# Orchard spraying robot vehicle

**Who needs it, and why**
- Fruit growers with covered vineyards buy it through farm-machinery dealers.
- They spray upward into the trellis from narrow alleys. The operator should stand outside the mist.

**What it is**
- A self-propelled, battery-electric spraying vehicle. It is driven by radio within sight, or from a handlebar when moved about the yard.

**Goals**
- Carry 300 L of spray liquid (300 kg).
- Spray at 20 bar, at least 12 L/min, and wet a canopy 3 m wide.
- Drive at 2 km/h or more with a full tank.
- Climb and hold on 15 degrees, and turn on the spot, both with a full tank.
- Spray two full tanks on one charge.

**Limits**
- At most 1.2 m wide with everything shut, 1.8 m long and 1.25 m high.
- At most 450 kg empty, for a light trailer.
- Mean ground pressure at most 50 kPa, full: the alleys are soft.

**Safety**
- One stop button halts driving and spraying.
- It also stops when the radio falls silent.

**Service**
- Pump controls can be reached without tools.
- Batteries come out with the tank full.
- Leftover liquid drains into a bucket.
- A dead machine can be towed.

**Surroundings and interfaces**
- Spray mist, mud, and washing with a hose.
- Charges from the growers' 48 V chargers (up to 20 A, with two-pole 50 A plugs).
- Takes their spray hoses, which end in G3/8 swivel nuts.

**Volume and cost**
- 150 a year.
- Middle price: cost matters, but so does a long life in chemicals.

---

## What a full tank asks of the ground and the drives

My first allowance for the empty mass is 360 kg. Adding up the pieces gives an estimate of about 405 kg, so I size for 405 + 300 = 705 kg, or 6.9 kN.

- **Climbing 15 degrees**, with rolling resistance at a tenth of the load: 6.9 kN x (0.26 + 0.10) = 2.5 kN.
- **Turning on the spot**: the ground contact scrubs sideways. This turns out to be the harder case for the drives.
- **Soft alleys**: 50 kPa asks for at least 0.14 m2 of contact.

## Tracks or soft tyres

| Option | At the brief's limit of 750 kg full | Result |
|---|---|---|
| Four wheels | Each needs a contact patch about 190 mm square at 50 kPa | Needs wide, very soft tyres, which scrub in every turn on the spot |
| Two rubber tracks, 150 mm wide, 630 mm on the ground | 7.4 kN / 0.189 m2 = 39 kPa | Chosen |

The tracks stand 530 mm apart between centres. Four rollers a side carry the load. Sprocket and idler stand 19 mm clear of the ground, which keeps the contact short enough to turn.

## Where 300 kg of liquid can sit

The ground contact runs from 55 to 685 mm behind the headboard, so its middle is at 370 mm. The tank's middle is at 386 mm, and the machine stays balanced as it empties. With the pump in front and the tank at the rear, the tank's middle would lie near 800 mm, behind the last roller.

The pump therefore goes behind the tank, in a bay 412 mm long. Both bed sides drop down for access. Each falls through 173 degrees onto a rubber buffer. Small stops on the floor hold the tank when a side is open.

Four 12 V, 60 Ah lead batteries (74 kg) lie low between the chassis side plates. Their drawer slides out to the rear under the full tank, after four screws and one plug.

## Two drives in a 330 mm chassis

Motor, brake and encoder are 272 mm long together. Two such sets in line with the sprockets need 544 mm, and the side plates leave 330 mm. So each motor stands upright on a worm reducer. The price is efficiency, about 0.69.

| Per track | Needed | Available |
|---|---|---|
| 15 degree climb | 2.5 kN / 2 x 0.105 m = 131 Nm | 4.8 Nm x 50 x 0.69 = 165 Nm rated |
| Turn on the spot, ground friction 0.7 | 0.7 x 6.9 kN x 0.63 m / 4 / 0.53 m x 0.105 m = 151 Nm, plus 36 Nm for rolling | 165 Nm rated, 330 Nm peak for a short time |
| Holding on 15 degrees | 94 Nm | 8 Nm brake x 50 = 400 Nm; the worm's friction adds to it |

Eleven teeth at 60 mm pitch and 60 rpm give 0.66 m/s, or 2.4 km/h.

**Shaft.** At peak torque the 24 mm left under the reducer's keyseat sees 16 x 330 Nm / (pi x 24³) = 122 MPa in torsion, where normalised C45 yields near 0.58 x 305 = 177 MPa. Fatigue at the keyseat's notch, as turns reverse the torque, is still to be worked out. Two 6307 bearings, 47 mm between centres, carry the overhung sprocket.

**Cross pin.** A 12 mm pin drives the sprocket. Each of its two shear faces carries 330 Nm / 35 mm = 9.4 kN, or 83 MPa. With both pins drawn the sprockets turn free for towing.

**Track tension.** Driving forward, the pull passes round the idler: 2 x 330 Nm / 0.105 m = 6.3 kN. The recoil spring is fitted at 145 N/mm x 45 mm = 6.5 kN, only 4% more, which the spring's tolerance can use up. At rated torque the idler stays put until a stone forces it back; for peak torque the tension nut must be set tighter, to a load still to be worked out.

## Getting 20 bar to eight nozzles

Eight nozzles at 1.7 L/min take 13.6 L/min, and a jet that stirs the tank takes 4. A 22 L/min plunger pump covers both. It needs about 10 Nm near 800 rpm, while a compact 1 kW motor gives 4.8 Nm at 2,000 rpm. A V-belt of 160 to 63 mm datum diameter gives 4.8 x 2.54 x 0.95 = 11.6 Nm.

The boom is a shallow roof on a hoop behind the tank. Its solid apex parts two sections, each with its own valve. I leave out a fan: even 2 kW would add 42 A, and so double the draw on level ground (pump 24 A, tracks 16 A, controls and brakes 2 A).

## Materials and processes at 150 a year

Only the tank and the radio dome earn moulds. Castings are poured in sand, and nearly all the rest starts as sheet, tube or bar.

| Pieces | Material | Process | What it asks of the shape |
|---|---|---|---|
| Chassis side plates | S355, 6 mm | Laser, welded | Drive hole milled to 95.1 mm, to centre reducer and bearing carrier together |
| Panels, bulkheads, housing | S235, 1.5 to 3 mm | Laser, press brake | Flat blanks, one bend radius per thickness except at the housing's rolled corners |
| Bed frame, rails, outriggers | S235 tube and angle | Sawn, drilled | Straight or mitred ends |
| Sprockets, idlers, bearing carriers | Ductile iron | Sand-cast, turned | Draft, and stock on machined faces |
| Rollers, axles, drive shafts | C45 | Turned | Roller seats cut in one chucking |
| Tank | HDPE, 6 mm | Rotational moulding | Even wall; ribs 24 mm deep against bulging |
| Tank neck and bosses | HDPE | Turned, spin-welded | Round, so that they can spin |
| Boom | Stainless 304 | Bent tube, welded | One bend in each half |
| Pulleys; manifold | Aluminium 6061-T6; brass | Turned; milled | |
| Radio dome | ASA | Vacuum-formed | Draft, even wall |

Tracks, reducers, motors, brakes, bearings, pump, valves, nozzles and controllers are bought.

## Leads, hoses and the stop circuit

The loom runs along the left side plate, above the battery drawer, and passes the bulkheads in grommets. The stop button cuts the main contactor's coil and also the enable input of every controller. Either way alone stops the motors and drops the brakes. The main board stops the machine when the radio falls silent.

Mist can hide a person, so a beacon with a sounder stands on top of the hoop, where it is seen from all sides. It sits midway between the two inner nozzles, which lean away from it. Under radio control the main board keeps it flashing, and sounds it from two seconds before the machine sets off until it stands still.

Pressure hoses have crimped G3/8 swivel nuts. The tank's sump hangs through the floor outside the right track, with the drain valve under it.

## Order of building, and of taking apart

1. Weld and coat the chassis, then fit rollers, idlers, drives and tracks.
2. Fit electrics, console and front cover. The cover drops 8 mm and comes off forward with the console in place.
3. Fit the bed, pump set, sides, hoop, beacon and boom.
4. Lower the tank in with its outlet valve and strainer already screwed on, as they have no room to turn under the floor.
5. Slide in the battery drawer.

## Checked against the brief

| Target | Verdict |
|---|---|
| 300 L, 300 kg | About 302 L, estimated; to be tested by filling |
| 20 bar, 12 L/min | Sized for 13.6 L/min; to be tested at the end nozzles |
| 3 m canopy | To be tested; without a fan this is the least certain target. If it falls short, the outer nozzles must lean further out, or a fan and bigger batteries be added |
| 2 km/h | Met: 2.4 km/h at rated motor speed |
| Climb and hold on 15 degrees | Met on torque: 131 of 165 Nm; grip to be tested |
| Turn on the spot, full | To be tested: needs about 187 Nm, above the rated 165 Nm but within the short-time peak of 330 Nm |
| Two tanks per charge | To be tested: 42 A x 0.73 h = 31 Ah on level ground, more on hills; lead batteries give less than their 60 Ah at this current. The maker's figure for 42 A must be had before release; if it is too low, larger batteries must go in |
| 1.2 x 1.8 x 1.25 m | Met: about 1.07 x 1.57 x 1.18 m, with the beacon |
| 450 kg empty | About 405 kg, estimated; to be weighed |
| 50 kPa | Met: 37 kPa at the estimated mass, 39 kPa at the brief's limit |
| Stop button, radio loss | Circuit provides both; to be tested |
| Pump controls without tools | Met: hand latches, drop sides |
| Batteries out, tank full | Not met yet: the drawer clears the tank, but at about 80 kg it would tip while still under the bed, once it is out by about 365 mm. It needs a low trolley that runs in between the tracks, up to the end of the belly pan. The trolley must come with the machine, and a catch must stop the drawer before it can tip onto someone's feet. To be worked out: a deck 67 mm above ground, on wheels that fit into the 380 mm between the tracks, and a catch that holds the drawer at 300 mm until the trolley stands under it |
| Drain into a bucket | Met with a bucket under 250 mm high: the valve's mouth is 254 mm above ground, and its open handle hangs 40 mm lower, inside the bucket |
| Towing | Met: with the pins drawn it rolls free, but unbraked, so chock it first. A rigid towbar comes with the machine; its fork is pinned to the 8 mm plate under the bed's rear tube before the pins are drawn, so that the towing vehicle holds and brakes it. Up 15 degrees the pull bends that tube, 390 mm between the runners, with 2.5 kN x 390 mm / 4 = 244 Nm, or about 85 of the 235 MPa at which S235 yields |
| 48 V charging, G3/8 hoses | Met: G3/8 tails on the boom, and a 50 A socket for the chargers. A 20 A charger would leave a 20 A fuse no margin, so the fuse is 30 A (20 A / 0.75 = 27 A), on 4 mm2 leads that carry 30 A |
| Mist, mud, hosing | To be tested: bearings and main board are sealed, but cooling air passes through the housing. Motors, brakes, contactor, fuses and converter have no protection class named yet, and need one that stands hosing |
| Middle price | Not costed: the parts are to be priced for 150 a year |
| Long life in chemicals | Not shown: coatings, seals and hoses must be soaked in the growers' sprays. Oily ones swell EPDM, so the hoses may need another rubber |

**Weak spots**
- The belly clears the ground by only 64 mm, so deep ruts and stumps are out. Growers must still be asked how deep their ruts are; the belly may have to be raised.
- Nothing senses rows or obstacles; the operator must watch. The beacon and its sounder signal every move under radio control, but whether they are seen and heard through the mist is to be tested, and the alley must be clear of people before spraying starts.
- The round reducer case clears the sloping nose and the belly pan by at least 13 mm. The supplier must confirm its size, and that it bears the peak of 330 Nm, before ordering.

The model that follows still lacks the drawer's catch and trolley. Both hold up its release. The loose towbar isn't drawn either; its fork must fit the 8 mm plate and a 16 mm pin.

design.py (build123d, millimetres) builds the pieces and their assembly, and ends with product, the parts list, where each made piece names the folder of its shop programs. Its other words: bodies: what moves as one, the first standing still; joins: how the copies of a body hold; joints: a tree, each at 0 in the pose drawn; stops: copies that meet at the end of a range; couples: gears, screws, belts and cables; rolls: how it runs on the floor; springs: their two ends; cables: drawn only; order: each copy with the way it comes from, and how far; show: about six seconds of the product at work; along: threaded on before the wire is fixed; carries: the load of its use; yearly: how many are made in a year; spec: the ratings, loads, sizes and flows of such a product; drives: what moves each axis; tools: tool points with their payload. Part 1 of 5:

FILE: design.py
"""Tracked orchard spraying robot: a 48 V rubber-tracked carrier with a 300 L tank and a roof-shaped boom.

x runs across (the machine's left is +x), y from the headboard to the rear, z up. It drives toward -y.
"""
import math

from build123d import *


SIDES = (1, -1)  # left, right
SHEET, SHEET_R = 2, 2  # panels and their inside bend radius
THIN = 1.5  # front cover, drop sides and belt guard
PAN, PAN_R = 3, 3  # belly, bulkheads and trays
PLATE = 5  # frame plates
CLEAR = {3: 3.4, 4: 4.5, 5: 5.5, 6: 6.6, 8: 9, 10: 11, 12: 13, 16: 17}  # clearance holes
CLINCH_HOLE = {4: 5.4, 5: 6.4, 6: 8.7}
PRESS = 0.02  # a bearing's interference, on the diameter
CAST_STOCK = 2.5  # on the faces of a casting that are machined
G14, G38, G34 = (13.2, 1.337), (16.7, 1.337), (26.4, 1.814)  # ISO 228 pipe threads: diameter, pitch
TAP_DRILL = {G14: 11.8, G38: 15.25, G34: 24.5}

# Rubber track 150 x 60 x 46
TRACK_X, TRACK_W, TRACK_PITCH, TRACK_LINKS = 265, 150, 60, 46
TRACK_T, LUG_H, AXLE_Z, SPROCKET_Y = 18, 18, 152, -155
HORN_H, HORN_XS, CORD = 18, (14, 26), 8  # the cord lies so deep under the inner face
TEETH, WHEEL_R, WHEELBASE = 11, 97, 1050
IDLER_Y = SPROCKET_Y + WHEELBASE

# Rollers, idlers and their frames. Sprocket and idler stand 19 clear of the ground, so 630 of track bear on a gauge of 530
ROLLER_D, ROLLER_TREAD, ROLLER_WAIST, ROLLER_DISH, TREAD_W, HUB_W = 100, (28, 46), 57, 88, 24, 72
ROLLER_Z = TRACK_T + LUG_H + ROLLER_D / 2
ROLLER_YS = [55 + 3.5 * TRACK_PITCH * k for k in range(4)]  # so that they don't all cross a link at once
WHEEL_BEARING, WHEEL_BEARING_Z, WHEEL_SEAL = (20, 47, 14), 12, (28, 7)  # 6204, either side of the middle; the seal's place and width
WHEEL_CLIP, AXLE_CLIP = (49.5, 1.85), (19, 1.3)  # grooves to DIN 472 and DIN 471
AXLE_D, AXLE_PLAY, AXLE_CLIP_Z, AXLE_NUT = 19.98, 0.8, WHEEL_BEARING_Z + WHEEL_BEARING[2], (19, 9.5)
BEAM_GAP, BEAM_T, BEAM_Z, BEAM_END, BEAM_NOTCH, BEAM_RIB_Z = 100, 4, (66, 212), 815, (32, 50), 120
BEAM_OUT, BEAM_UNDER = BEAM_GAP / 2 + BEAM_T, BEAM_Z[1] - PAN
IDLER_HUB_D, IDLER_WINDOWS = 62, (5, 112, 30)
FORK_GAP, RECOIL, TAKE_UP, SLIDE_BUSH = 88, 30, 20, (20, 6, 32, 3)  # the bush's shank and flange, across and long
# 145 N/mm: 6.5 kN as fitted, 10.9 kN (680 MPa) at full recoil; at peak torque a track pulls its idler with 6.3 kN
SPRING_Z, SPRING_D, SPRING_WIRE, SPRING_COILS, SPRING_FITTED, SPRING_FREE = 170, 75, 15, 16, 345, 390
ABUTMENT_Y, ABUTMENT_T, GUIDE, SEAT_T = 360, 10, (42, 2, 290), 10
SPRING_Y, ABUTMENT_SPAN = ABUTMENT_Y + ABUTMENT_T, (-35, BEAM_UNDER - SPRING_Z)
BRIDGE_Y, BRIDGE = IDLER_Y - 133, (20, 40)
BEAM_WINDOW_YS, BEAM_WINDOW_ZS = [(ABUTMENT_Y - 40, ABUTMENT_Y - 5), (BRIDGE_Y - 44, BRIDGE_Y + 4)], (138, 194)
OUTRIGGER, OUTRIGGER_YS, OUTRIGGER_Z = (60, 3), (30, ABUTMENT_Y + 30, 660), 170

# Chassis
HULL_X, HULL_T, BELLY_Z, FENDER_Z, CHASSIS_Z = 165, 6, 64, 300, 360
HULL_OUT = HULL_X + HULL_T
BULKHEAD_YS, CHASSIS_END, TAIL_PLATE_Y = (-12, 727), 1000, 977
LOOM_HOLES, LOOM_HOLE = [(0, 322), (135, 342)], 46  # in the front and the rear bulkhead
CLIP_YS, CLIP_Z, CLIP_D, CLIP_FOOT = (270, 450, 630), LOOM_HOLES[1][1], 33, 32
RAIL, RAIL_BOLT_X, RAIL_BOLT_YS, BOLT_WAY, RUNNER_HOLE, WEEP_Y = (45, 5), 195, (90, 500, 910), 18, 12, 1100
ISOLATOR_AT, TAIL_PLATE_ZS, VENT_W = (128, 346), (316, 376), 8
BATTERY, LINER_T = (260, 168, 200), 4
BATTERY_YS = [106 + BATTERY[1] * k for k in range(4)]
BATTERY_Z, POST_X, POST_H, POST_TAP = BELLY_Z + PAN + SHEET, 95, 14, 13
TIE_YS = (BATTERY_YS[0] - 100, BATTERY_YS[-1] + 100)
TRAY_X, TRAY_H, TONGUE = BATTERY[0] / 2 + LINER_T + SHEET, 40, (60, 25, 20)  # the tongue's half widths at root and tip, and its length
TRAY_ENDS = [y + way * (BATTERY[1] / 2 + LINER_T) for y, way in ((BATTERY_YS[0], -1), (BATTERY_YS[-1], 1))]
DOOR_Y, DOOR, DOORWAY, DOOR_SCREWS = BULKHEAD_YS[1] + PAN, (160, 310), (TRAY_X + 3, 304), [(s * 151, z) for s in SIDES for z in (95, 270)]  # half widths and tops
COUPLER_AT, COUPLER, COUPLER_PITCH = (56, 286), (56, 26), 76

# Track drives
RATIO, WORM_CENTRES, REDUCER_W, REDUCER_R, REDUCER_TAP, MOTOR_SEAT, HOLLOW_L = 50, 75, 112, 72, 14, 120, 120  # a round case without feet, which clears the sloping nose
CARRIER_PCD, CARRIER_SPIGOT = 115, (95, 2.5)  # its side face, as on an NMRV 075: eight M8, and a spigot that shares the hull's hole with the carrier's
REGISTER_D, REGISTER_STOCK = CARRIER_SPIGOT[0] + 0.1, 0.5  # that hole, and what the laser leaves in it to be milled out
DRIVE_X, MOTOR_Y, MOTOR_Z = HULL_X - REDUCER_W / 2, SPROCKET_Y + WORM_CENTRES, AXLE_Z + MOTOR_SEAT
MOTOR_W, MOTOR_L, MOTOR_PCD, MOTOR_FLANGE, BRAKE_H, BRAKE_PCD = 110, 200, 130, 12, 46, 90
MOTOR_GLAND, PHASE_YS, ENCODER_PITCH = 158, (-16, 0, 16), 60
SHAFT_BEARING, BEARING_SPACE, END_FLOAT = (35, 80, 21), 26, 0.2  # 6307: tight on the shaft, sliding in the carrier (H7)
CARRIER_D, CARRIER_L, CARRIER_FLANGE, CARRIER_SHOULDER, CARRIER_CLIP = 93, 84, (132, 7), (70, 3), (83.5, 2.65)
BEARING_ZS = (CARRIER_SHOULDER[1], CARRIER_SHOULDER[1] + SHAFT_BEARING[2] + BEARING_SPACE)
COLLAR_Z, COLLAR_D, SHAFT_CLIP = BEARING_ZS[1] + SHAFT_BEARING[2], 45, (33, 1.6)
SPROCKET_Z, SPROCKET_W, TOOTH_R = TRACK_X - HULL_OUT, 23, 113
SPROCKET_HUB, SPROCKET_GRIP = (60, -8, 48), (52, 28)  # the hub's diameter and its two ends; its turned end
DRIVE_PIN, DRIVE_PIN_Z, PIN_GROOVE = (12, 58, 20, 4), 37, (9, SPROCKET_GRIP[0] + 0.2, 1.15)  # shank and head; it draws out beside the guide horns; groove to DIN 6799
SEAT_Z, HUB_CLIP_Z = SPROCKET_Z + SPROCKET_HUB[1], SPROCKET_Z + SPROCKET_HUB[2] + END_FLOAT
SHAFT_ZS, SHAFT_TAIL_D, SHAFT_STEP = (-106, SPROCKET_Z + SPROCKET_HUB[2] + 6), 28, -1.5
TAIL_KEY, PULLEY_KEY, TAIL_KEY_Z = (8, 7, 70, 4), (6, 6, 22, 3.5), -62  # DIN 6885: width, height, length, depth in the shaft

# Front housing
HOUSING_X, FRONT_Y, BACK_Y, CORNER_R = 252, -270, -12, 25
COVER_Z, NOSE_X, NOSE_Z, LIP_Z, LIP_ANGLE = (298, 651), 180, 197, 134, 25
LIP_SLOPE = math.tan(math.radians(LIP_ANGLE))
CONSOLE_Z, SKIRT_GAP = (645, 702), PAN - THIN
SKIRT_X, SKIRT_Y, SKIRT_R = HOUSING_X + SKIRT_GAP + SHEET, FRONT_Y - SKIRT_GAP - SHEET, CORNER_R + SKIRT_GAP
TOWER_X, TOWER_Y, COVER_DROP = HOUSING_X - THIN - 0.4, -150, 8  # cover and console slip over the tower with their coats on
FAN, FAN_Z, FAN_PITCH, FILTER_T, FILTER_SEAT = (120, 38), 625, 105, 10, 5
COVER_SCREWS, CONSOLE_SCREWS = [(-120, 365), (-120, 465), (-45, 365), (-45, 560)], [(-120, 668), (-45, 668)]
HOOD_AT, HOOD, HOOD_SCREWS = (-168, 462), (66, 30, 96), (85, 78)
BADGE_SCREWS = [(-80, 484), (62, 528), (0, 400), (-106, 295), (0, 299), (106, 295)]
KEY_AT, TOGGLE_AT, PANEL_HOLE = (183, 674), (-184, 675), 22.5
STEM_X, STEM_Y, STEM_TOP, BROW = 39, (-325, -190), 782, (27, 22)
STOP_Z, STEM_PLUG_Y, STEM_PLUG, STEM_LEAD = 728, -235, (36, 8, 30), (-262, 724)
BAR_AT, BAR_D, BAR_WALL, BAR_L, GRIP_X, LEVER_X, LEVER_DROOP, THUMB_X = (-285, 757), 22, 2, 444, 120, 82, 35, 106
BOX_Y, BOX_Z, BOX_SLOPE, BOX_SKIRT, BOX_SCREWS = (-296, -192), 789, 8, 764, [(-255, 772), (-212, 772)]
ROCKER_AT, KNOB_AT = 28, 74  # along the top of the switch box
DOME_Y, DOME, DOME_FLANGE, DOME_WALL, DOME_SCREW_X = -100, (276, 156, 33), (320, 174), 2.4, 150
RECEIVER_SCREW_X, RECEIVER_LEAD_X, LEAD_HOLE = 46, 80, 12

# Electrics plate
PANEL_X, PANEL_Z, PANEL_Y = 247, (345, 645), TOWER_Y - PAN
PANEL_SCREWS = [(s * 237, z) for s in SIDES for z in (358, 625)]
CONTROLLER_AT, CONTROLLER_SCREWS, TERMINAL_XS = (170, 455), (100, 154), (-36, -18, 0, 18, 36)  # minus, plus and the three phases
FUSE_AT, CONTACTOR_AT, MINUS_AT, PRECHARGE_AT, CONVERTER_AT, EAR_PITCH = (-10, 415), (-70, 415), (60, 385), (60, 417), (60, 470), 104
BRANCH_XS, BRANCH_Z, BRANCH_FUSE, BRANCH_EAR = {"Charger": -90, "Pump": -36, "Key": 0}, 503, (18, 34, 28), -14
STUD_Y, PANEL_LEAD = PANEL_Y - 55, (150, 578)
BOARD, BOARD_Z, BOARD_HOLES, BOARD_SEAT = (160, 100, 1.6), 605, (150, 90), 9
CASE, CASE_WALL, CASE_EARS, CASE_POSTS, ENTRY_H = (200, 130, 50), 3, (216, 60), (184, 114), 43
PLUGS = {"supply": (55, -41), "spray": (8, -41), "contactor": (-55, -41), "stop": (-55, 41), "console": (-10, 41), "toggle": (-64, 18), "radio": (48, 41), "left": (62, 0), "right": (-62, -8),
         "precharge": (35, -41)}
ENTRIES = {"supply": (55, 5), "spray": (8, 7), "contactor": (-55, 5), "stop": (-38, 4), "console": (-10, 6), "toggle": (-82, 4), "radio": (23, 4), "left": (74, 5), "right": (-71, 5),
           "precharge": (35, 4)}  # where each plug's lead passes the underside of the board's case, and its diameter

# Bed
BED_X, BED_L, BED_TUBE = 510, 1180, (30, 50, 2)
BED_Z = CHASSIS_Z + BED_TUBE[1]
FLOOR_X, FLOOR_Z = 502, BED_Z + SHEET
BOARD_X, BOARD_TOP, BOARD_DEEP, TOP_RAIL = 495, 745, 32, (30, 20, 1.5)
FOOT_BOLT_XS, FOOT_BOLT_Y = (-398, -130, 130, 398), 14
SOCKET_X, SOCKET, SOCKET_Z = 310, (40, 30, 2), 552
POST, POST_GUSSET, POST_TAB, POST_BOLT_ZS = (38, 154), (170, 50), (14, 28), (436, 533)
TAB_ROOM = 0.6  # between a post's tab and the tube under the floor
HINGE_X, HINGE_Z, HINGE_D, HINGE_PLAY, KNUCKLE = 520, 388, 8, 0.5, (20, 40)
SIDE_L, SIDE_TOP, SIDE_RAIL, SIDE_FOOT = BED_L - 2 * BOARD_DEEP, 610, (30, 60, 1.5), 16
RIB_YS = (-SIDE_L / 2 + PLATE / 2, 0, SIDE_L / 2 - PLATE / 2)
LATCH_Y, LATCH_Z, LATCH_D, LATCH_BLOCK, COLLAR = 16, 577, 8, (20, 20, 50), (14, 4)
LATCH_X, LATCH_DROP, LATCH_R, KEEPER, LATCH_PLAY = (461, 518.5), 108, 12, (30, 20), 1.5
BUMPER, BUMPER_Y = (8, 2.5, 5), 9  # head across and high, and stem
BUFFER, BUFFER_Z, SIDE_OPEN = (40, 20), 205, 173  # it meets a falling side at its centre of percussion
HOOP_D, HOOP_WALL, HOOP_R, HOOP_TOP, HOOP_BOLT_Z = 22, 3, 55, 1092, 490
HOOP_HOLE, LATCH_HOLE, LATCH_THREAD, KNUCKLE_BORE, COLLAR_BORE = HOOP_D + 0.5, LATCH_D + 0.5, 16, HINGE_D + 0.5, LATCH_D + 0.2
HOOP_SLOT = 3  # between the centres of each hole in a top rail, for the spread of the bent hoop's legs
HOOP_Y, TAIL_Y = BED_L - TOP_RAIL[0] / 2, BED_L - BOARD_DEEP
BEACON_Y, BEACON_Z = HOOP_Y - 30, HOOP_TOP + HOOP_D / 2 + PAN  # ahead of the hoop, so that its nut clears the tube
TOW_PLATE_T, TOW_REACH, TOW_HOLE_Y = 8, 42, 24  # reach and hole are measured from the bed's rear end
FLOOR_LEAD, FLOOR_HOLE, TANK_STOP, TANK_STOP_X = (135, 772), 50, (30, 3, 80), 205
SIDE_STOP, SIDE_STOP_X, SIDE_STOP_YS = (100, 40), 482.5, (140, 630)

# Tank, in its own frame: the origin is the middle of its underside
TANK, TANK_WALL, TANK_Y = (952, 700, 492), 6, 386
TANK_RIB_XS, TANK_RIB, TANK_GROOVE_Y, TANK_SLOPE = (-250, -25, 245), (70, 3), -15, 27
NECK_AT, NECK_D, NECK_H, NECK_PITCH = (-296, 165), 146, 30, 4
NECK_BORE, NECK_HOLE, NECK_FLANGE, NECK_RELIEF = 128, 140, (156, 3), 8
BOSS_D, BOSS_OUT, BOSS_HOLE = 46, 12, 36
FLUTE, FLUTE_XS, FLUTE_YS, FLUTE_TOP = (30, 24), (-285, -95, 95, 285), (-130, 130), 455  # ribs of the rear and side walls: floor and depth
SUMP_AT, SUMP = (-405, 275), (100, 70)  # hangs through the bed, outside the right track
FLOOR_HOSE = (SUMP_AT[0], 1002)
VALVE_WAY, VALVE_WAY_END = 66, 947  # behind the sump: the outlet valve and the strainer go down through the floor with the tank
LEVEL_AT, JET_AT = (410, 42), (0, 42)  # on the rear wall
RETURN_AT = (-188, 305)
TANK_REAR, TANK_TOP = TANK_Y + TANK[1] / 2, FLOOR_Z + TANK[2]

# Pump set: of its 22 L/min at 20 bar the nozzles take 13.6, the tank's jet 4, and the regulator returns the rest
MOUNT, MOUNTS = (30, 20), [(x, y) for x in (-275, 455) for y in (820, 1020)]
SKID_X, SKID_Y, SKID_Z = (-300, 480), (787, 1053), FLOOR_Z + MOUNT[1] + PAN
PUMP_AT, PUMP_H, PUMP_FEET, PUMP_PORT_X, PUMP_INLET_H = (-70, 900), 92, (100, 176), -165, 66
PUMP_MOTOR_AT, PUMP_MOTOR_H, PUMP_MOTOR_FEET, NUT_BAR, PUMP_CONTROLLER_AT = (210, 890), 71, (140, 90), (20, 120, 8), (370, 935)
BELT_Y, BELT, PULLEY_DS, PULLEY_BORE, PULLEY_W, PULLEY_HUB = 1012, (10, 8), (164, 67), 19, 16, (42, 14)
BELT_ANGLE, GROOVE_DEPTH = 38, 11
GROOVES = dict(zip(PULLEY_DS, [(BELT[0], BELT_ANGLE), (9.7, 34)]))  # top width and angle to ISO 4183, SPZ: a datum diameter of 80 or less takes the narrower one
GUARD_X, GUARD_Y, GUARD_H, GUARD_FOOT = (-165, 258), (1001, 1041), 186, 26
MANIFOLD, MANIFOLD_Z, GALLERY_D, PORT_DEPTH, END_PORT, MANIFOLD_BOLTS = (200, 40, 40), 715, 12, 12, 16, [(-50, -13), (50, -13)]
MANIFOLD_Y, VALVE_X, GAUGE_X, VALVE_OUT = TAIL_Y - MANIFOLD[1] / 2, 75, 25, 25
NIPPLE_L, NIPPLE_END, REGULATOR_H, REGULATOR_OUT, UNION = 12, 30, 44, 26, (8, 30)  # a union: from its seat to its hose, and to the end of its ferrule
SPRAY_BOX_AT = (205, 670)

# Boom
BOOM_D, BOOM_WALL, BOOM_APEX, BOOM_SLOPE = 16, 2, 1047, 17.5
BOOM_Y, BOOM_START, BOOM_CORNER, BOOM_R, BOOM_DROP = HOOP_Y + HOOP_D / 2 + PLATE + BOOM_D / 2, 48, 545, 32, 48
NOZZLE_SS, NOZZLE_SWIVEL, NOZZLE_SCREW_Y = [103 + 132 * k for k in range(4)], 16, 14  # along each half from the apex
LUG, LUG_BOLT_ZS = (20, 868, 958), (884, 924)
BOOM_COS, BOOM_SIN = math.cos(math.radians(BOOM_SLOPE)), math.sin(math.radians(BOOM_SLOPE))
BOOM_END = (BOOM_CORNER * BOOM_COS, BOOM_APEX - BOOM_CORNER * BOOM_SIN - BOOM_DROP)

X, Y, Z = Vector(1, 0, 0), Vector(0, 1, 0), Vector(0, 0, 1)
CUT = Mode.SUBTRACT
UP = (Align.CENTER, Align.CENTER, Align.MIN)


# ---------------------------------------------------------------- sketches and features

def outline(points, plane=Plane.XY):
    """A face through points (u, v), or (u, v, radius) at a rounded corner."""
    turn = sum(a[0] * b[1] - b[0] * a[1] for a, b in zip(points, [*points[1:], points[0]]))
    with BuildSketch(plane) as face:
        Polygon(*[p[:2] for p in (points if turn > 0 else points[::-1])], align=None)
        for u, v, radius in (p for p in points if len(p) == 3):
            fillet(face.vertices().sort_by_distance((u, v, 0))[0], radius)
    return face.sketch


def mirrored(half):
    """The points of an outline that is symmetric about u = 0."""
    return [*half, *[(-p[0], *p[1:]) for p in half[::-1] if p[0]]]


def folded(points, plane=Plane.XY, t=SHEET, r=SHEET_R):
    """The section of a folded sheet: one face runs through the points, and the metal lies to its left."""
    line = [Vector(p) for p in points]
    lefts = [Z.cross(b - a).normalized() for a, b in zip(line, line[1:])]
    near, far = [], []
    for p, a, b in zip(line, [lefts[0], *lefts], [*lefts, lefts[-1]]):
        q, turn = p + (a + b) * (t / (1 + a.dot(b))), a.cross(b).Z
        radii = [(), ()] if abs(turn) < 1e-6 else [(r + t,), (r,)] if turn > 0 else [(r,), (r + t,)]
        near.append((p.X, p.Y, *radii[0]))
        far.append((q.X, q.Y, *radii[1]))
    return outline(near + far[::-1], plane)


def box_section(w, h, wall, plane=Plane.XY):
    with BuildSketch(plane) as face:
        RectangleRounded(w, h, 2 * wall)
        RectangleRounded(w - 2 * wall, h - 2 * wall, wall, mode=CUT)
    return face.sketch


def ring(outside, bore, plane=Plane.XY):
    with BuildSketch(plane) as face:
        Circle(outside / 2)
        if bore:
            Circle(bore / 2, mode=CUT)
    return face.sketch


def hexagon(flats, plane=Plane.XY):
    with BuildSketch(plane) as face:
        RegularPolygon(flats / 2, 6, major_radius=False)
    return face.sketch


def slot(centre, between, width, plane=Plane.XY, angle=0):
    with BuildSketch(plane) as face:
        with Locations(centre):
            SlotCenterToCenter(between, width, rotation=angle)
    return face.sketch


def bent_path(points, radius):
    """Straights through the points, joined by bends of one radius."""
    points = [Vector(p) for p in points]
    here, edges = points[0], []
    for before, corner, after in zip(points, points[1:], points[2:]):
        into, away = (corner - before).normalized(), (after - corner).normalized()
        half = math.radians(into.get_angle(away)) / 2
        start, end = corner - into * radius * math.tan(half), corner + away * radius * math.tan(half)
        assert (start - here).dot(into) > 0, f"no room for the bend at {corner}"
        edges += [Edge.make_line(here, start), Edge.make_tangent_arc(start, into, end)]
        here = end
    return Wire([*edges, Edge.make_line(here, points[-1])])


def at_y(y):
    """The x-z plane at y; it extrudes toward -y."""
    return Plane.XZ.offset(-y)


def spin(points, mode=Mode.ADD):
    """Revolves a profile of (radius, z) about the z axis."""
    revolve(outline(points, Plane.XZ), Axis.Z, mode=mode)


def holes(d, spots, plane=Plane.XY):
    with Locations(*[plane.location * Pos(*p) for p in spots]):
        Hole(d / 2)


def rod(d, a, b, mode=Mode.ADD):
    way = Vector(b) - Vector(a)
    extrude(ring(d, 0, Plane(a, z_dir=way)), way.length, mode=mode)


def block(xs, ys, zs, r=0, mode=Mode.ADD):
    corners = [(x, y, r)[:3 if r else 2] for x, y in ((xs[0], ys[0]), (xs[1], ys[0]), (xs[1], ys[1]), (xs[0], ys[1]))]
    extrude(outline(corners, Plane.XY.offset(zs[0])), zs[1] - zs[0], mode=mode)


def both(half):
    return -half, half


def flipped(profile):
    """A profile of (radius, z), mirrored about z = 0 and run backward."""
    return [(p[0], -p[1], *p[2:]) for p in profile[::-1]]


def window(us, vs, r, plane, deep):
    """Cuts a rounded opening, so deep to both sides of the plane."""
    extrude(outline([(us[0], vs[0], r), (us[1], vs[0], r), (us[1], vs[1], r), (us[0], vs[1], r)], plane), deep, both=True, mode=CUT)


def grid(w, h, centre=(0, 0)):
    return [(centre[0] + a * w / 2, centre[1] + b * h / 2) for a in SIDES for b in SIDES]


def circle_of(count, pcd, start=45):
    return [(pcd / 2 * math.cos(a), pcd / 2 * math.sin(a)) for a in (math.radians(start + 360 * k / count) for k in range(count))]


def keyway(key, bore, zs):
    """The keyway of a hub, toward +x."""
    block((0, keyway_reach(key, bore)), both(key[0] / 2), zs, mode=CUT)


def keyway_reach(key, bore):
    return bore / 2 + key[1] - key[3] + 0.3


def keyseat(key, shaft, z):
    """The seat of a key in a shaft along z, toward +x."""
    extrude(slot((0, z), key[2] - key[0], key[0], Plane.YZ.offset(shaft / 2 - key[3]), 90), key[1], mode=CUT)


def at(x, y, z, way=Z, across=None):
    """The place of a piece whose z axis points along way, and its x axis along across."""
    way = Vector(way)
    return Plane((x, y, z), x_dir=across or (Y if abs(way.X) > 0.9 else X), z_dir=way).location



def nose_y(z, behind=0):
    """Where the sloping underside of the nose lies at height z."""
    return FRONT_Y + (NOSE_Z - z) * LIP_SLOPE + behind


KEEL = [(nose_y(100, 3), 100), (-190, BELLY_Z)]
CARRIER_BOLTS = circle_of(8, CARRIER_PCD)
CLIP_SCREWS = [(y, CLIP_Z - CLIP_FOOT) for y in CLIP_YS]


def hull_plate():
    """The laser's blank. It stands along y; the drive bolts to its nose."""
    rear = BULKHEAD_YS[1] + PAN
    with BuildPart() as piece:
        extrude(outline([(FRONT_Y + 3, FENDER_Z), (FRONT_Y + 3, NOSE_Z), *KEEL, (rear, BELLY_Z), (rear + 40, 200, 60), (CHASSIS_END, 305, 20),
                         (CHASSIS_END, CHASSIS_Z), (BACK_Y, CHASSIS_Z), (BACK_Y, FENDER_Z)], Plane.YZ), HULL_T / 2, both=True)
        holes(REGISTER_D - REGISTER_STOCK, [(SPROCKET_Y, AXLE_Z)], Plane.YZ)
        holes(CLEAR[8], [(SPROCKET_Y + u, AXLE_Z + v) for u, v in CARRIER_BOLTS], Plane.YZ)
        holes(8, [(y, OUTRIGGER_Z) for y in OUTRIGGER_YS], Plane.YZ)  # vents of the outriggers
    return piece.part


def make_hull_side():
    plate = hull_plate()
    with BuildPart() as piece:
        add(plate)
        holes(REGISTER_D, [(SPROCKET_Y, AXLE_Z)], Plane.YZ)  # centres the reducer and the bearing carrier
        holes(6, CLIP_SCREWS, Plane.YZ)  # M6, for the loom's clips
    return piece.part


def make_belly_pan():
    with BuildPart() as piece:
        extrude(folded([(nose_y(175, 3), 175), *KEEL, (BULKHEAD_YS[1] + PAN, BELLY_Z)], Plane.YZ, PAN, PAN_R), HULL_X, both=True)
        holes(12, [(s * 148, y) for s in SIDES for y in (-40, 700)])  # drains
        for x in range(-135, 136, 30):  # the drives' cooling air leaves here
            extrude(slot((x, -118), 110, VENT_W, Plane.XY.offset(BELLY_Z), 90), PAN, mode=CUT)
    return piece.part


def make_bulkhead(zs, hole, spot, way=None):
    """way: the half width and top of an opening at its foot."""
    foot, top = zs
    opening = [(*way, 2), (way[0], foot)] if way else []
    with BuildPart() as piece:
        extrude(outline(mirrored([*opening, (HULL_X, foot), (HULL_X, top)]), Plane.XZ), -PAN)
        holes(hole, [spot], Plane.XZ)
    return piece.part


def make_front_bulkhead():
    """Notched for the tongue of the battery drawer."""
    return make_bulkhead((BELLY_Z + PAN, CHASSIS_Z - 2), LOOM_HOLE, LOOM_HOLES[0], (TONGUE[0] + 1, BATTERY_Z + 1))


def make_rear_bulkhead():
    """The doorway of the battery drawer."""
    plate = make_bulkhead((BELLY_Z + PAN, TAIL_PLATE_ZS[1]), LOOM_HOLE, LOOM_HOLES[1], DOORWAY)
    with BuildPart() as piece:
        add(plate)
        holes(CLINCH_HOLE[6], DOOR_SCREWS, Plane.XZ)
    return piece.part


def make_tail_plate():
    """Holds the isolator within reach, under the bed's rear end; the battery drawer passes under it."""
    return make_bulkhead(TAIL_PLATE_ZS, PANEL_HOLE, ISOLATOR_AT)


def make_fender():
    """Closes the housing over a track."""
    with BuildPart() as piece:
        extrude(outline([(HULL_X, FRONT_Y + 3), (TOWER_X, FRONT_Y + 3, CORNER_R), (TOWER_X, BACK_Y), (HULL_X, BACK_Y)]), PAN / 2, both=True)
    return piece.part


FAN_SCREWS = grid(FAN_PITCH, FAN_PITCH, (0, FAN_Z))


def make_tower():
    """The back of the front housing; it carries cover, console and electrics."""
    foot = FENDER_Z + PAN
    with BuildPart() as piece:
        plan = [(TOWER_X - 24, TOWER_Y), (TOWER_X, TOWER_Y), (TOWER_X, BACK_Y)]
        extrude(folded(mirrored(plan), Plane.XY.offset(foot)), CONSOLE_Z[1] - SHEET - foot)
        holes(CLINCH_HOLE[6], COVER_SCREWS + CONSOLE_SCREWS, Plane.YZ)
        for x, z in PANEL_SCREWS:
            rod(CLINCH_HOLE[6], (x, TOWER_Y, z), (x, TOWER_Y + SHEET, z), CUT)
        extrude(outline(mirrored([(45, foot), (45, CHASSIS_Z - 2, 10)]), at_y(BACK_Y)), SHEET, mode=CUT)  # way for the loom
        holes(FAN[0] - 4, [(0, FAN_Z)], Plane.XZ)  # the fan blows in from under the headboard's rail
        holes(CLEAR[4], FAN_SCREWS, Plane.XZ)
        for x, z in [(s * 150, foot + up) for s in SIDES for up in (16, 32, 48)]:  # air outlets
            extrude(slot((x, z), 100, VENT_W, at_y(BACK_Y)), SHEET, mode=CUT)
    return piece.part


def make_bed_rail():
    """Angle 45 x 45 x 5 under the bed; its corner lies on the y axis."""
    leg, wall = RAIL
    with BuildPart() as piece:
        extrude(outline([(0, 0), (leg, 0), (leg, wall), (wall, wall), (wall, leg), (0, leg)], Plane.XZ), CHASSIS_END / 2, both=True)
        holes(CLEAR[10], [(RAIL_BOLT_X - HULL_OUT, y - CHASSIS_END / 2) for y in RAIL_BOLT_YS])
    return piece.part


def make_outrigger():
    with BuildPart() as piece:
        extrude(box_section(OUTRIGGER[0], OUTRIGGER[0], OUTRIGGER[1]), TRACK_X - BEAM_OUT - HULL_OUT)
    return piece.part


def make_beam_plate():
    """One cheek of a track beam: axle holes, the idler's slot, and windows that let a spanner reach the tension nuts."""
    low, high = BEAM_Z
    arches = [p for a, b in zip(ROLLER_YS, ROLLER_YS[1:]) for p in ((a + 25, low, 20), (a + 62, low + 42, 20), (b - 62, low + 42, 20), (b - 25, low, 20))]
    with BuildPart() as piece:
        extrude(outline([(-10, high, 8), (-10, low + 42, 20), (ROLLER_YS[0] - 25, low, 20), *arches, (ROLLER_YS[-1] + 25, low, 20), (800, AXLE_Z - 30, 30),
                         (IDLER_Y + 48, AXLE_Z - 30, 25), (IDLER_Y + 48, AXLE_Z + 30, 25), (865, AXLE_Z + 30, 30), (BEAM_END + 15, high, 30)], Plane.YZ), BEAM_T / 2, both=True)
        holes(CLEAR[12], [(y, ROLLER_Z) for y in ROLLER_YS], Plane.YZ)
        extrude(slot((IDLER_Y + (TAKE_UP - RECOIL) / 2, AXLE_Z), RECOIL + TAKE_UP - 0.4, SLIDE_BUSH[0] + 0.4, Plane.YZ), BEAM_T, both=True, mode=CUT)
        for ys in BEAM_WINDOW_YS:
            window(ys, BEAM_WINDOW_ZS, 12, Plane.YZ, BEAM_T)
    return piece.part


def make_beam_top():
    """Notched for the idler; the fork's arms slide under its two prongs."""
    half, (wide, deep) = BEAM_GAP / 2, BEAM_NOTCH
    with BuildPart() as piece:
        extrude(outline(mirrored([(half, -BEAM_T), (half, BEAM_END), (wide / 2, BEAM_END), (wide / 2, BEAM_END - deep, 5)])), -PAN)
    return piece.part


def make_beam_rib():
    """Closes the beam's nose, and holds its cheeks square."""
    with BuildPart() as piece:
        extrude(outline(mirrored([(BEAM_GAP / 2, BEAM_RIB_Z), (BEAM_GAP / 2, BEAM_UNDER)]), Plane.XZ), BEAM_T)
    return piece.part


def make_spring_abutment():
    with BuildPart() as piece:
        block(both(BEAM_GAP / 2), ABUTMENT_SPAN, (0, ABUTMENT_T))
        holes(CLEAR[16], [(0, 0)])
    return piece.part


def make_spring_guide():
    d, wall, length = GUIDE
    with BuildPart() as piece:
        extrude(ring(d, d - 2 * wall), length)
    return piece.part


def make_axle_nut():
    """The pin of the welding electrode centres it on its hole in the inner cheek."""
    flats, high = AXLE_NUT
    with BuildPart() as piece:
        block(both(flats / 2), both(flats / 2), (0, high), 2)
        holes(12, [(0, 0)])
    return piece.part


def make_battery_tray():
    """A drawer that slides out backward on the belly pan, with the tank full and in place; its tongue holds its front down."""
    root, tip, length = TONGUE
    front = BULKHEAD_YS[0] + PAN + 2
    with BuildPart() as piece:
        extrude(folded([(-TRAY_X, TRAY_H), (-TRAY_X, 0), (TRAY_X, 0), (TRAY_X, TRAY_H)], at_y(DOOR_Y)), DOOR_Y - front)
        extrude(outline(mirrored([(tip, front - length), (root, front - length / 2), (root, front)])), SHEET)
        for y in BATTERY_YS:
            window(both(100), (y - 60, y + 60), 20, Plane.XY, SHEET)
        holes(CLEAR[8], [(0, y) for y in TIE_YS])
    return piece.part


def make_tray_end():
    half = TRAY_X - SHEET
    with BuildPart() as piece:
        extrude(outline(mirrored([(half - 3, SHEET), (half, SHEET + 3), (half, TRAY_H)]), Plane.XZ), PAN)
    return piece.part


COUPLER_SCREWS = [(COUPLER_AT[0] + x, COUPLER_AT[1]) for x in both(COUPLER_PITCH / 2)]


def make_battery_door():
    """The drawer's back; its two hand holes also air the batteries."""
    (half, top), (x, z), (w, h) = DOOR, COUPLER_AT, COUPLER
    with BuildPart() as piece:
        extrude(outline(mirrored([(half, BELLY_Z + PAN, 4), (half, top, 8)]), Plane.XZ), -SHEET)
        for s in SIDES:
            extrude(slot((s * 68, 190), 70, 30, Plane.XZ), -SHEET, mode=CUT)
        window((x - w / 2 - 0.5, x + w / 2 + 0.5), (z - h / 2 - 0.5, z + h / 2 + 0.5), 3, Plane.XZ, SHEET)
        holes(CLEAR[6], DOOR_SCREWS, Plane.XZ)
        holes(CLINCH_HOLE[5], COUPLER_SCREWS, Plane.XZ)
    return piece.part


def make_battery_socket():
    """The door's outer face is z = 0; one bevelled corner keys the plug."""
    w, h = COUPLER
    with BuildPart() as piece:
        block(both(w / 2), both(h / 2), (-24, 30), 3)
        block(both(COUPLER_PITCH / 2 + 8), both(h / 2 + 5), (0, 4), 4)
        extrude(coupler_nose(), 30, mode=CUT)
        holes(CLEAR[5], [(x, 0) for x in both(COUPLER_PITCH / 2)])
    return piece.part


def coupler_nose(tight=0):
    u, v = [(size + tight) / 2 - 3 for size in COUPLER]
    return outline([(-u, -v), (u, -v), (u, v - 5), (u - 5, v), (-u, v)])


def make_battery_plug():
    w, h = COUPLER
    with BuildPart() as piece:
        extrude(coupler_nose(PRESS), 30)
        block(both(w / 2), both(h / 2), (30, 80), 3)
    return piece.part


def make_tray_liner():
    """Foam tape round the tray's walls, squeezed from 6 to 4: it takes up the batteries' tolerance."""
    with BuildPart() as piece:
        for out, mode in ((LINER_T, Mode.ADD), (0, CUT)):
            end = BATTERY[1] / 2 + out
            block(both(BATTERY[0] / 2 + out), (BATTERY_YS[0] - end, BATTERY_YS[-1] + end), (8, 38), 2 + out, mode)
    return piece.part


def make_battery_clamp():
    """Keeps the batteries from jumping out of their tray."""
    with BuildPart() as piece:
        extrude(folded([(-25, 18), (-25, 0), (25, 0), (25, 18)], at_y(TIE_YS[1] + 12)), TIE_YS[1] - TIE_YS[0] + 24)
        holes(CLEAR[8], [(0, y) for y in TIE_YS])
    return piece.part


# ---------------------------------------------------------------- running gear

def track_wheels():
    """The wheels that a track wraps, over the top and back: y and z from the sprocket's axis, radius, degrees of wrap, and the straight to the next."""
    first, last, drop, r = ROLLER_YS[0] - SPROCKET_Y, ROLLER_YS[-1] - SPROCKET_Y, AXLE_Z - ROLLER_Z, ROLLER_D / 2
    run = math.sqrt(first ** 2 + drop ** 2 - (WHEEL_R - r) ** 2)
    ramp = math.degrees(math.atan2(drop, first) - math.atan2(WHEEL_R - r, run))
    return [(0, 0, WHEEL_R, 180 - ramp, WHEELBASE), (WHEELBASE, 0, WHEEL_R, 180 - ramp, run), (last, -drop, r, ramp, last - first), (first, -drop, r, ramp, run)]


def along_track(links):
    """The place on the track's inner face, so many links on from the sprocket's front; its z points outward."""
    wheels = track_wheels()
    arcs, angle = [math.radians(wrap) * (r + CORD) for _, _, r, wrap, _ in wheels], wheels[0][3]
    length = sum(arcs) + sum(run for *_, run in wheels)
    s = (arcs[0] * (angle - 90) / angle + length * links / TRACK_LINKS) % length
    for (y, z, r, wrap, run), arc in zip(wheels, arcs):
        if s <= arc + run:
            return Pos(0, y, z) * Rot(angle - wrap * min(s / arc, 1), 0, 0) * Pos(0, max(s - arc, 0), r)
        s, angle = s - arc - run, angle - wrap


def track_outline(out):
    """The track's loop, so far outside its inner face."""
    arcs, angle = [], track_wheels()[0][3]
    for y, z, r, wrap, _ in track_wheels():
        arcs.append([Vector(y, z) + Vector(0, r + out).rotate(Axis.Z, angle - wrap * part) for part in (0, 0.5, 1)])
        angle -= wrap
    with BuildSketch(Plane.YZ) as face:
        with BuildLine():
            for arc, following in zip(arcs, [*arcs[1:], arcs[0]]):
                ThreePointArc(*arc)
                Line(arc[-1], following[0])
        make_face()
    return face.sketch


def make_track():
    """About the sprocket's axis: staggered lugs, two rows of guide horns, and a window between each two steel links."""
    half, (inner, outer) = TRACK_W / 2, HORN_XS
    with BuildPart() as lug:
        extrude(outline([(15, -10), (44, -10), (half, 4), (half, 24), (40, 10), (15, 10)], Plane.XY.offset(TRACK_T - 5)), LUG_H + 6, taper=8)
    with BuildPart() as horns:
        for s in SIDES:
            extrude(outline(mirrored([(13, 2), (6, -HORN_H)]), Plane.YZ.offset(s * inner)), s * (outer - inner))
    with BuildPart() as gap:
        block(both(13), both(17), (-3, TRACK_T + 3))
    with BuildPart() as envelope:
        extrude(track_outline(TRACK_T + LUG_H), half, both=True)
        chamfer(envelope.edges().filter_by(lambda e: abs(e.center().X) > half - 1), 10)
    links = [along_track(k + 0.5) for k in range(TRACK_LINKS)]
    gaps = [along_track(k) for k in range(TRACK_LINKS)]
    other_lug = mirror(lug.part, Plane.YZ)
    with BuildPart() as piece:
        extrude(track_outline(TRACK_T), half, both=True)
        extrude(track_outline(0), half, both=True, mode=CUT)
        add([*[place * lug.part for place in links], *[place * other_lug for place in gaps], *[place * horns.part for place in links]])
        add([place * gap.part for place in gaps], mode=CUT)
        add(envelope.part, mode=Mode.INTERSECT)
    return piece.part


def wheel_seat():
    """The bore of a roller or idler: from each end a 6204 is pressed against a DIN 472 ring, and a seal follows"""
    r, end, (groove, wide), z = (WHEEL_BEARING[1] - PRESS) / 2, HUB_W / 2, WHEEL_CLIP, WHEEL_BEARING_Z
    half = [(r + 1, end), (r, end - 1), (r, z), (groove / 2, z), (groove / 2, z - wide), (r, z - wide)]
    return [*half, *flipped(half)]


def make_roller():
    """Straddles the guide horns, and runs on the unbroken rubber outside them"""
    r, (inner, outer) = ROLLER_D / 2, ROLLER_TREAD
    side = [(ROLLER_WAIST / 2, inner), (r - 2, inner), (r, inner + 2), (r, outer - 1), (r - 1, outer), (ROLLER_DISH / 2, outer), (ROLLER_DISH / 2, HUB_W / 2, 2)]
    with BuildPart() as piece:
        spin([*wheel_seat(), *flipped(side), *side])
    return piece.part


def idler_side(stock=0):
    """Hub, web and rim above the parting, with their draft."""
    return [(IDLER_HUB_D / 2 - 1, HUB_W / 2 + stock), (IDLER_HUB_D / 2 + 1, 5, 4), (WHEEL_R - 18, 5, 4), (WHEEL_R - 15, TREAD_W / 2)]


def cast_windows(count, pcd, d):
    """Lightening holes through a cast web, drafted both ways."""
    for u, v in circle_of(count, pcd, 0):
        for way in SIDES:
            extrude(Pos(u, v) * ring(d, 0), way * 15, taper=-3, mode=CUT)


def make_idler():
    """Ductile iron"""
    side = [*idler_side(), (WHEEL_R - 2, TREAD_W / 2), (WHEEL_R, TREAD_W / 2 - 2)]
    with BuildPart() as piece:
        spin([*wheel_seat(), *flipped(side)[::-1], *side[::-1]])
        cast_windows(*IDLER_WINDOWS)
    return piece.part


def make_axle(gap):
    """A sleeve that a bolt clamps between two cheeks; with its DIN 471 rings on, wheel and axle go in as one"""
    r, bore, end, (groove, wide), z = AXLE_D / 2, CLEAR[12] / 2, (gap - AXLE_PLAY) / 2, AXLE_CLIP, AXLE_CLIP_Z
    half = [(r, z), (groove / 2, z), (groove / 2, z + wide), (r, z + wide), (r, end - 1.5), (r - 0.5, end), (bore, end)]
    with BuildPart() as piece:
        spin([*half, *flipped(half)])
    return piece.part


def make_roller_axle():
    return make_axle(BEAM_GAP)


def make_idler_axle():
    return make_axle(FORK_GAP)


def make_slide_bush():
    """Clamped to a fork arm by the idler's bolt; it slides in the beam's slot"""
    d, length, flange, thick = SLIDE_BUSH
    with BuildPart() as piece:
        spin([(CLEAR[12] / 2, 0), (d / 2 - 0.5, 0), (d / 2, 0.5), (d / 2, length), (flange / 2, length), (flange / 2, length + thick), (CLEAR[12] / 2, length + thick)])
    return piece.part


def make_fork_arm():
    """About the idler's axis; its shoe bears under the beam's top, so that the rod isn't bent"""
    y, z, shoe = BRIDGE_Y - IDLER_Y, SPRING_Z - AXLE_Z, BEAM_UNDER - AXLE_Z - 0.5
    with BuildPart() as piece:
        extrude(outline([(y + 4, shoe, 3), (y + 4, z - 20), (-40, -24, 30), (24, -24, 22), (24, 24, 22), (y + 60, shoe, 30)], Plane.YZ), PLATE / 2, both=True)
        holes(CLEAR[12], [(0, 0)], Plane.YZ)
    return piece.part


def make_fork_bridge():
    with BuildPart() as piece:
        block(both(FORK_GAP / 2), both(BRIDGE[1] / 2), (0, BRIDGE[0]))
        holes(16, [(0, 0)])  # M16 for the tension rod
    return piece.part


def make_spring_seat():
    with BuildPart() as piece:
        extrude(ring(SPRING_D, CLEAR[16]), SEAT_T)
    return piece.part


def make_recoil_spring():
    with BuildPart() as piece:
        extrude(ring(SPRING_D, SPRING_D - 2 * SPRING_WIRE), SPRING_FITTED)
    return piece.part


# ---------------------------------------------------------------- track drive

def sprocket_casting():
    """Hub, web, rim and eleven teeth, drafted both ways from the middle plane; the hub stands outward, so that the rim runs next to the bearings."""
    (d, back, front), root, half = SPROCKET_HUB, WHEEL_R - 0.05, SPROCKET_W / 2
    web = [(d / 2 + 1, 5, 3), (root - 18, 5, 4), (root - 15, half), (root - 0.5, half)]
    with BuildPart() as tooth:
        extrude(outline([(root - 8, -14), (root, -13), (TOOTH_R, -5, 3), (TOOTH_R, 5, 3), (root, 13), (root - 8, 14)]), half, both=True, taper=3)
    with BuildPart() as piece:
        spin([(0, front + CAST_STOCK), (d / 2 - 1, front + CAST_STOCK), *web, (root, 0), *flipped(web), (d / 2, back - CAST_STOCK), (0, back - CAST_STOCK)])
        with PolarLocations(0, TEETH, 180):
            add(tooth.part)
        cast_windows(*IDLER_WINDOWS)
    return piece.part


def make_sprocket():
    """Driven by its cross pin alone: with the pin drawn it turns on the greased shaft, and a machine without power can be towed."""
    (d, back, front), r = SPROCKET_HUB, SHAFT_BEARING[0] / 2
    casting = sprocket_casting()
    with BuildPart() as piece:
        add(casting)
        spin([(0, front + 5), (d, front + 5), (d, front), (r + 0.5, front), (r, front - 0.5), (r, back + 1), (r + 1, back), (d, back), (d, back - 5), (0, back - 5)], CUT)
        extrude(ring(d + 10, SPROCKET_GRIP[0], Plane.XY.offset(front)), -SPROCKET_GRIP[1], mode=CUT)
        holes(DRIVE_PIN[0], [(0, DRIVE_PIN_Z)], Plane.XZ)
    return piece.part


def shaft_profile():
    """z = 0 at the outer face of the hull."""
    tail, r, collar, (start, end), (groove, wide) = SHAFT_TAIL_D / 2 - 0.02, (SHAFT_BEARING[0] + PRESS) / 2, COLLAR_D / 2, SHAFT_ZS, SHAFT_CLIP
    free, inner, outer = r - 0.04, BEARING_ZS[0], HUB_CLIP_Z
    return [(tail - 1, start), (tail, start + 1), (tail, SHAFT_STEP), (r - 1, SHAFT_STEP), (r, SHAFT_STEP + 1), (r, inner - wide), (groove / 2, inner - wide),
            (groove / 2, inner), (r, inner), (r, COLLAR_Z), (collar, COLLAR_Z), (collar, SEAT_Z - 2), (collar - 1, SEAT_Z),
            (free, SEAT_Z), (free, outer), (groove / 2, outer), (groove / 2, outer + wide), (free, outer + wide), (free, end - 1), (free - 1, end)]


def make_drive_shaft():
    with BuildPart() as piece:
        spin([(0, SHAFT_ZS[0]), *shaft_profile(), (0, SHAFT_ZS[1])])
        keyseat(TAIL_KEY, SHAFT_TAIL_D, TAIL_KEY_Z)
        holes(DRIVE_PIN[0], [(0, SPROCKET_Z + DRIVE_PIN_Z)], Plane.XZ)
    return piece.part


def make_drive_pin():
    (d, length, head, high), (root, grip, wide) = DRIVE_PIN, PIN_GROOVE
    r = d / 2 - 0.03
    with BuildPart() as piece:
        spin([(0, high), (head / 2 - 1, high), (head / 2, high - 1), (head / 2, 0), (r, 0), (r, 1.5 - length), (r - 1, -length), (0, -length)])
        extrude(ring(head, root, Plane.XY.offset(-grip)), -wide, mode=CUT)
    return piece.part


def make_bearing_carrier():
    """Two 6307 bearings between a shoulder and a DIN 472 ring, then the seal."""
    r, (spigot, deep), (flange, thick) = (SHAFT_BEARING[1] + PRESS) / 2, CARRIER_SPIGOT, CARRIER_FLANGE
    clip, (groove, wide) = COLLAR_Z + END_FLOAT, CARRIER_CLIP
    with BuildPart() as piece:
        spin([(CARRIER_SHOULDER[0] / 2, -deep), (spigot / 2 - 0.5, -deep), (spigot / 2 - 0.02, 0.5 - deep), (spigot / 2 - 0.02, 0), (flange / 2, 0), (flange / 2, thick),
              (CARRIER_D / 2, thick, 3), (CARRIER_D / 2, CARRIER_L - 1), (CARRIER_D / 2 - 1, CARRIER_L), (r + 1, CARRIER_L), (r, CARRIER_L - 1), (r, clip + wide),
              (groove / 2, clip + wide), (groove / 2, clip), (r, clip), (r, CARRIER_SHOULDER[1]), (CARRIER_SHOULDER[0] / 2, CARRIER_SHOULDER[1])])
        holes(CLEAR[8], CARRIER_BOLTS)
    return piece.part


def make_bearing_spacer():
    with BuildPart() as piece:
        extrude(ring(44, SHAFT_BEARING[0] + 0.2), BEARING_SPACE)
    return piece.part


def make_outer_spacer():
    """Between the outer rings, so that the pair goes into the carrier with no load on its balls."""
    with BuildPart() as piece:
        extrude(ring(SHAFT_BEARING[1] - 0.2, 72), BEARING_SPACE)
    return piece.part


def make_reducer_case():
    """About its output axis (x); the worm stands upright behind it."""
    half, worm = REDUCER_W / 2, (0, WORM_CENTRES)
    with BuildPart() as piece:
        rod(2 * REDUCER_R, (-half, 0, 0), (half, 0, 0))
        rod(CARRIER_SPIGOT[0] - 0.04, (-half - 3, 0, 0), (half + 3, 0, 0))
        rod(76, (*worm, -62), (*worm, MOTOR_SEAT - 14))
        for z in range(-40, 90, 18):  # cooling ribs
            block(both(48), (30, WORM_CENTRES + 46), (z, z + 5), 20)
        block(both(MOTOR_W / 2), (WORM_CENTRES - MOTOR_W / 2, WORM_CENTRES + MOTOR_W / 2), (MOTOR_SEAT - 16, MOTOR_SEAT), 6)
        rod(12, (0, -10, 60), (0, -10, REDUCER_R + 12))  # breather
        rod(128, (-20, 0, 0), (20, 0, 0), CUT)
        holes(45.1, [(0, 0)], Plane.YZ)
        rod(30.1, (*worm, -52), (*worm, MOTOR_SEAT), CUT)
        rod(95, (*worm, MOTOR_SEAT - 4), (*worm, MOTOR_SEAT), CUT)
        for s in SIDES:
            for u, v in CARRIER_BOLTS:
                rod(8, (s * half, u, v), (s * (half - REDUCER_TAP), u, v), CUT)
        for u, v in circle_of(4, MOTOR_PCD):
            rod(8, (u, WORM_CENTRES + v, MOTOR_SEAT), (u, WORM_CENTRES + v, MOTOR_SEAT - 16), CUT)
    return piece.part


def make_worm_wheel():
    half = HOLLOW_L / 2
    with BuildPart() as piece:
        extrude(ring(45, SHAFT_TAIL_D), half, both=True)
        extrude(ring(2 * WORM_CENTRES - 31, 40), 14, both=True)
        extrude(ring(64, 40), 19.9, both=True)
        keyway(TAIL_KEY, SHAFT_TAIL_D, both(half))
    return piece.part


def make_worm():
    """z = 0 at the motor's flange; the motor's keyed shaft goes into its top."""
    with BuildPart() as piece:
        rod(30, (0, 0, -MOTOR_SEAT - 51.9), (0, 0, -3.6))
        rod(19, (0, 0, -46), (0, 0, 0), CUT)
        keyway(PULLEY_KEY, 19, (-46, 0))
    return piece.part

def make_motor_stator():
    half = MOTOR_W / 2
    body = mirrored([(24, -half), (half, -24), (half, 24), (24, half)])
    with BuildPart() as piece:
        block(both(half), both(half), (0, MOTOR_FLANGE), 6)
        extrude(outline(body), MOTOR_L)
        rod(94.96, (0, 0, -3.5), (0, 0, 0))
        for y in PHASE_YS:  # glands of the phase leads
            rod(14, (half, y, MOTOR_GLAND), (half + 12, y, MOTOR_GLAND))
        rod(61, (0, 0, 30), (0, 0, MOTOR_L - 30), CUT)
        holes(19.1, [(0, 0)])
        holes(CLEAR[8], circle_of(4, MOTOR_PCD))
        for u, v in circle_of(3, BRAKE_PCD, 60):
            rod(5, (u, v, MOTOR_L), (u, v, MOTOR_L - 14), CUT)
    return piece.part


def make_motor_rotor():
    with BuildPart() as piece:
        rod(19, (0, 0, -44), (0, 0, MOTOR_L))
        rod(60, (0, 0, 30.5), (0, 0, MOTOR_L - 30.5))
        block((0, 12), both(3), (-40, -10))  # key
        rod(14, (0, 0, MOTOR_L), (0, 0, MOTOR_L + BRAKE_H + 14))
        block((0, 9), both(2.5), (MOTOR_L + 2, MOTOR_L + 16))  # key of the brake disc
    return piece.part


def make_brake():
    """Spring-applied."""
    with BuildPart() as piece:
        rod(104, (0, 0, 0), (0, 0, BRAKE_H))
        rod(12, (50, 0, 30), (60, 0, 30))
        rod(77, (0, 0, 0), (0, 0, 17), CUT)
        holes(15, [(0, 0)])
        holes(CLEAR[5], circle_of(3, BRAKE_PCD, 60))
        for y in both(ENCODER_PITCH / 2):
            rod(4, (0, y, BRAKE_H), (0, y, BRAKE_H - 12), CUT)
    return piece.part


def make_brake_disc():
    with BuildPart() as piece:
        extrude(ring(76, 14), 16)
        block((0, 9.2), both(2.5), (0, 16), mode=CUT)
    return piece.part


def make_encoder():
    with BuildPart() as piece:
        extrude(slot((0, 0), 52, 20, angle=90), 4)
        rod(48, (0, 0, 0), (0, 0, 26))
        rod(12, (0, 0, 26), (0, 0, 34))
        rod(16, (0, 0, 0), (0, 0, 16), CUT)
        holes(CLEAR[4], [(0, y) for y in both(ENCODER_PITCH / 2)])
    return piece.part


# ---------------------------------------------------------------- front housing

def make_front_cover():
    """Wraps round the housing, and narrows to a nose between the tracks. Unscrewed, it drops out of the console's skirt and comes off forward."""
    low, high = COVER_Z
    with BuildPart() as piece:
        plan = [(-HOUSING_X, BACK_Y), (-HOUSING_X, FRONT_Y), (HOUSING_X, FRONT_Y), (HOUSING_X, BACK_Y)]
        extrude(folded(plan, Plane.XY.offset(low), THIN, CORNER_R - THIN), high - low)
        extrude(outline(mirrored([(NOSE_X, NOSE_Z + 20), (NOSE_X, low, 12), (NOSE_X + 30, low), (NOSE_X + 30, low + 10)]), at_y(FRONT_Y)), -THIN)
        extrude(folded([(FRONT_Y, NOSE_Z + 20), (FRONT_Y, NOSE_Z), (nose_y(LIP_Z), LIP_Z)], Plane.YZ, THIN), NOSE_X, both=True)
        holes(CLEAR[6], COVER_SCREWS, Plane.YZ)
        holes(CLINCH_HOLE[5], grid(*HOOD_SCREWS, HOOD_AT), Plane.XZ)
        holes(CLINCH_HOLE[4], BADGE_SCREWS, Plane.XZ)
        holes(CLINCH_HOLE[4], [(HOOD_AT[0] + x, HOOD_AT[1] - 12) for x in both(10)], Plane.XZ)  # charging socket
        holes(22, [(HOOD_AT[0], HOOD_AT[1] + 30)], Plane.XZ)
    return piece.part


def make_socket_hood():
    """Shields the charging socket, and is open below; z stands out from the cover."""
    w, deep, h = HOOD
    flange = HOOD_SCREWS[0] / 2 + 8
    with BuildPart() as piece:
        hat = [(flange, SHEET), (w / 2, SHEET), (w / 2, deep), (-w / 2, deep), (-w / 2, SHEET), (-flange, SHEET)]
        extrude(folded(hat, at_y(h / 2 - 2)), h - 2)
        extrude(folded([(h / 2 + 2, 0.5), (h / 2 + 2, deep), (0, deep)], Plane.YZ), w / 2 - 4.5, both=True)
        holes(CLEAR[5], grid(*HOOD_SCREWS))
    return piece.part
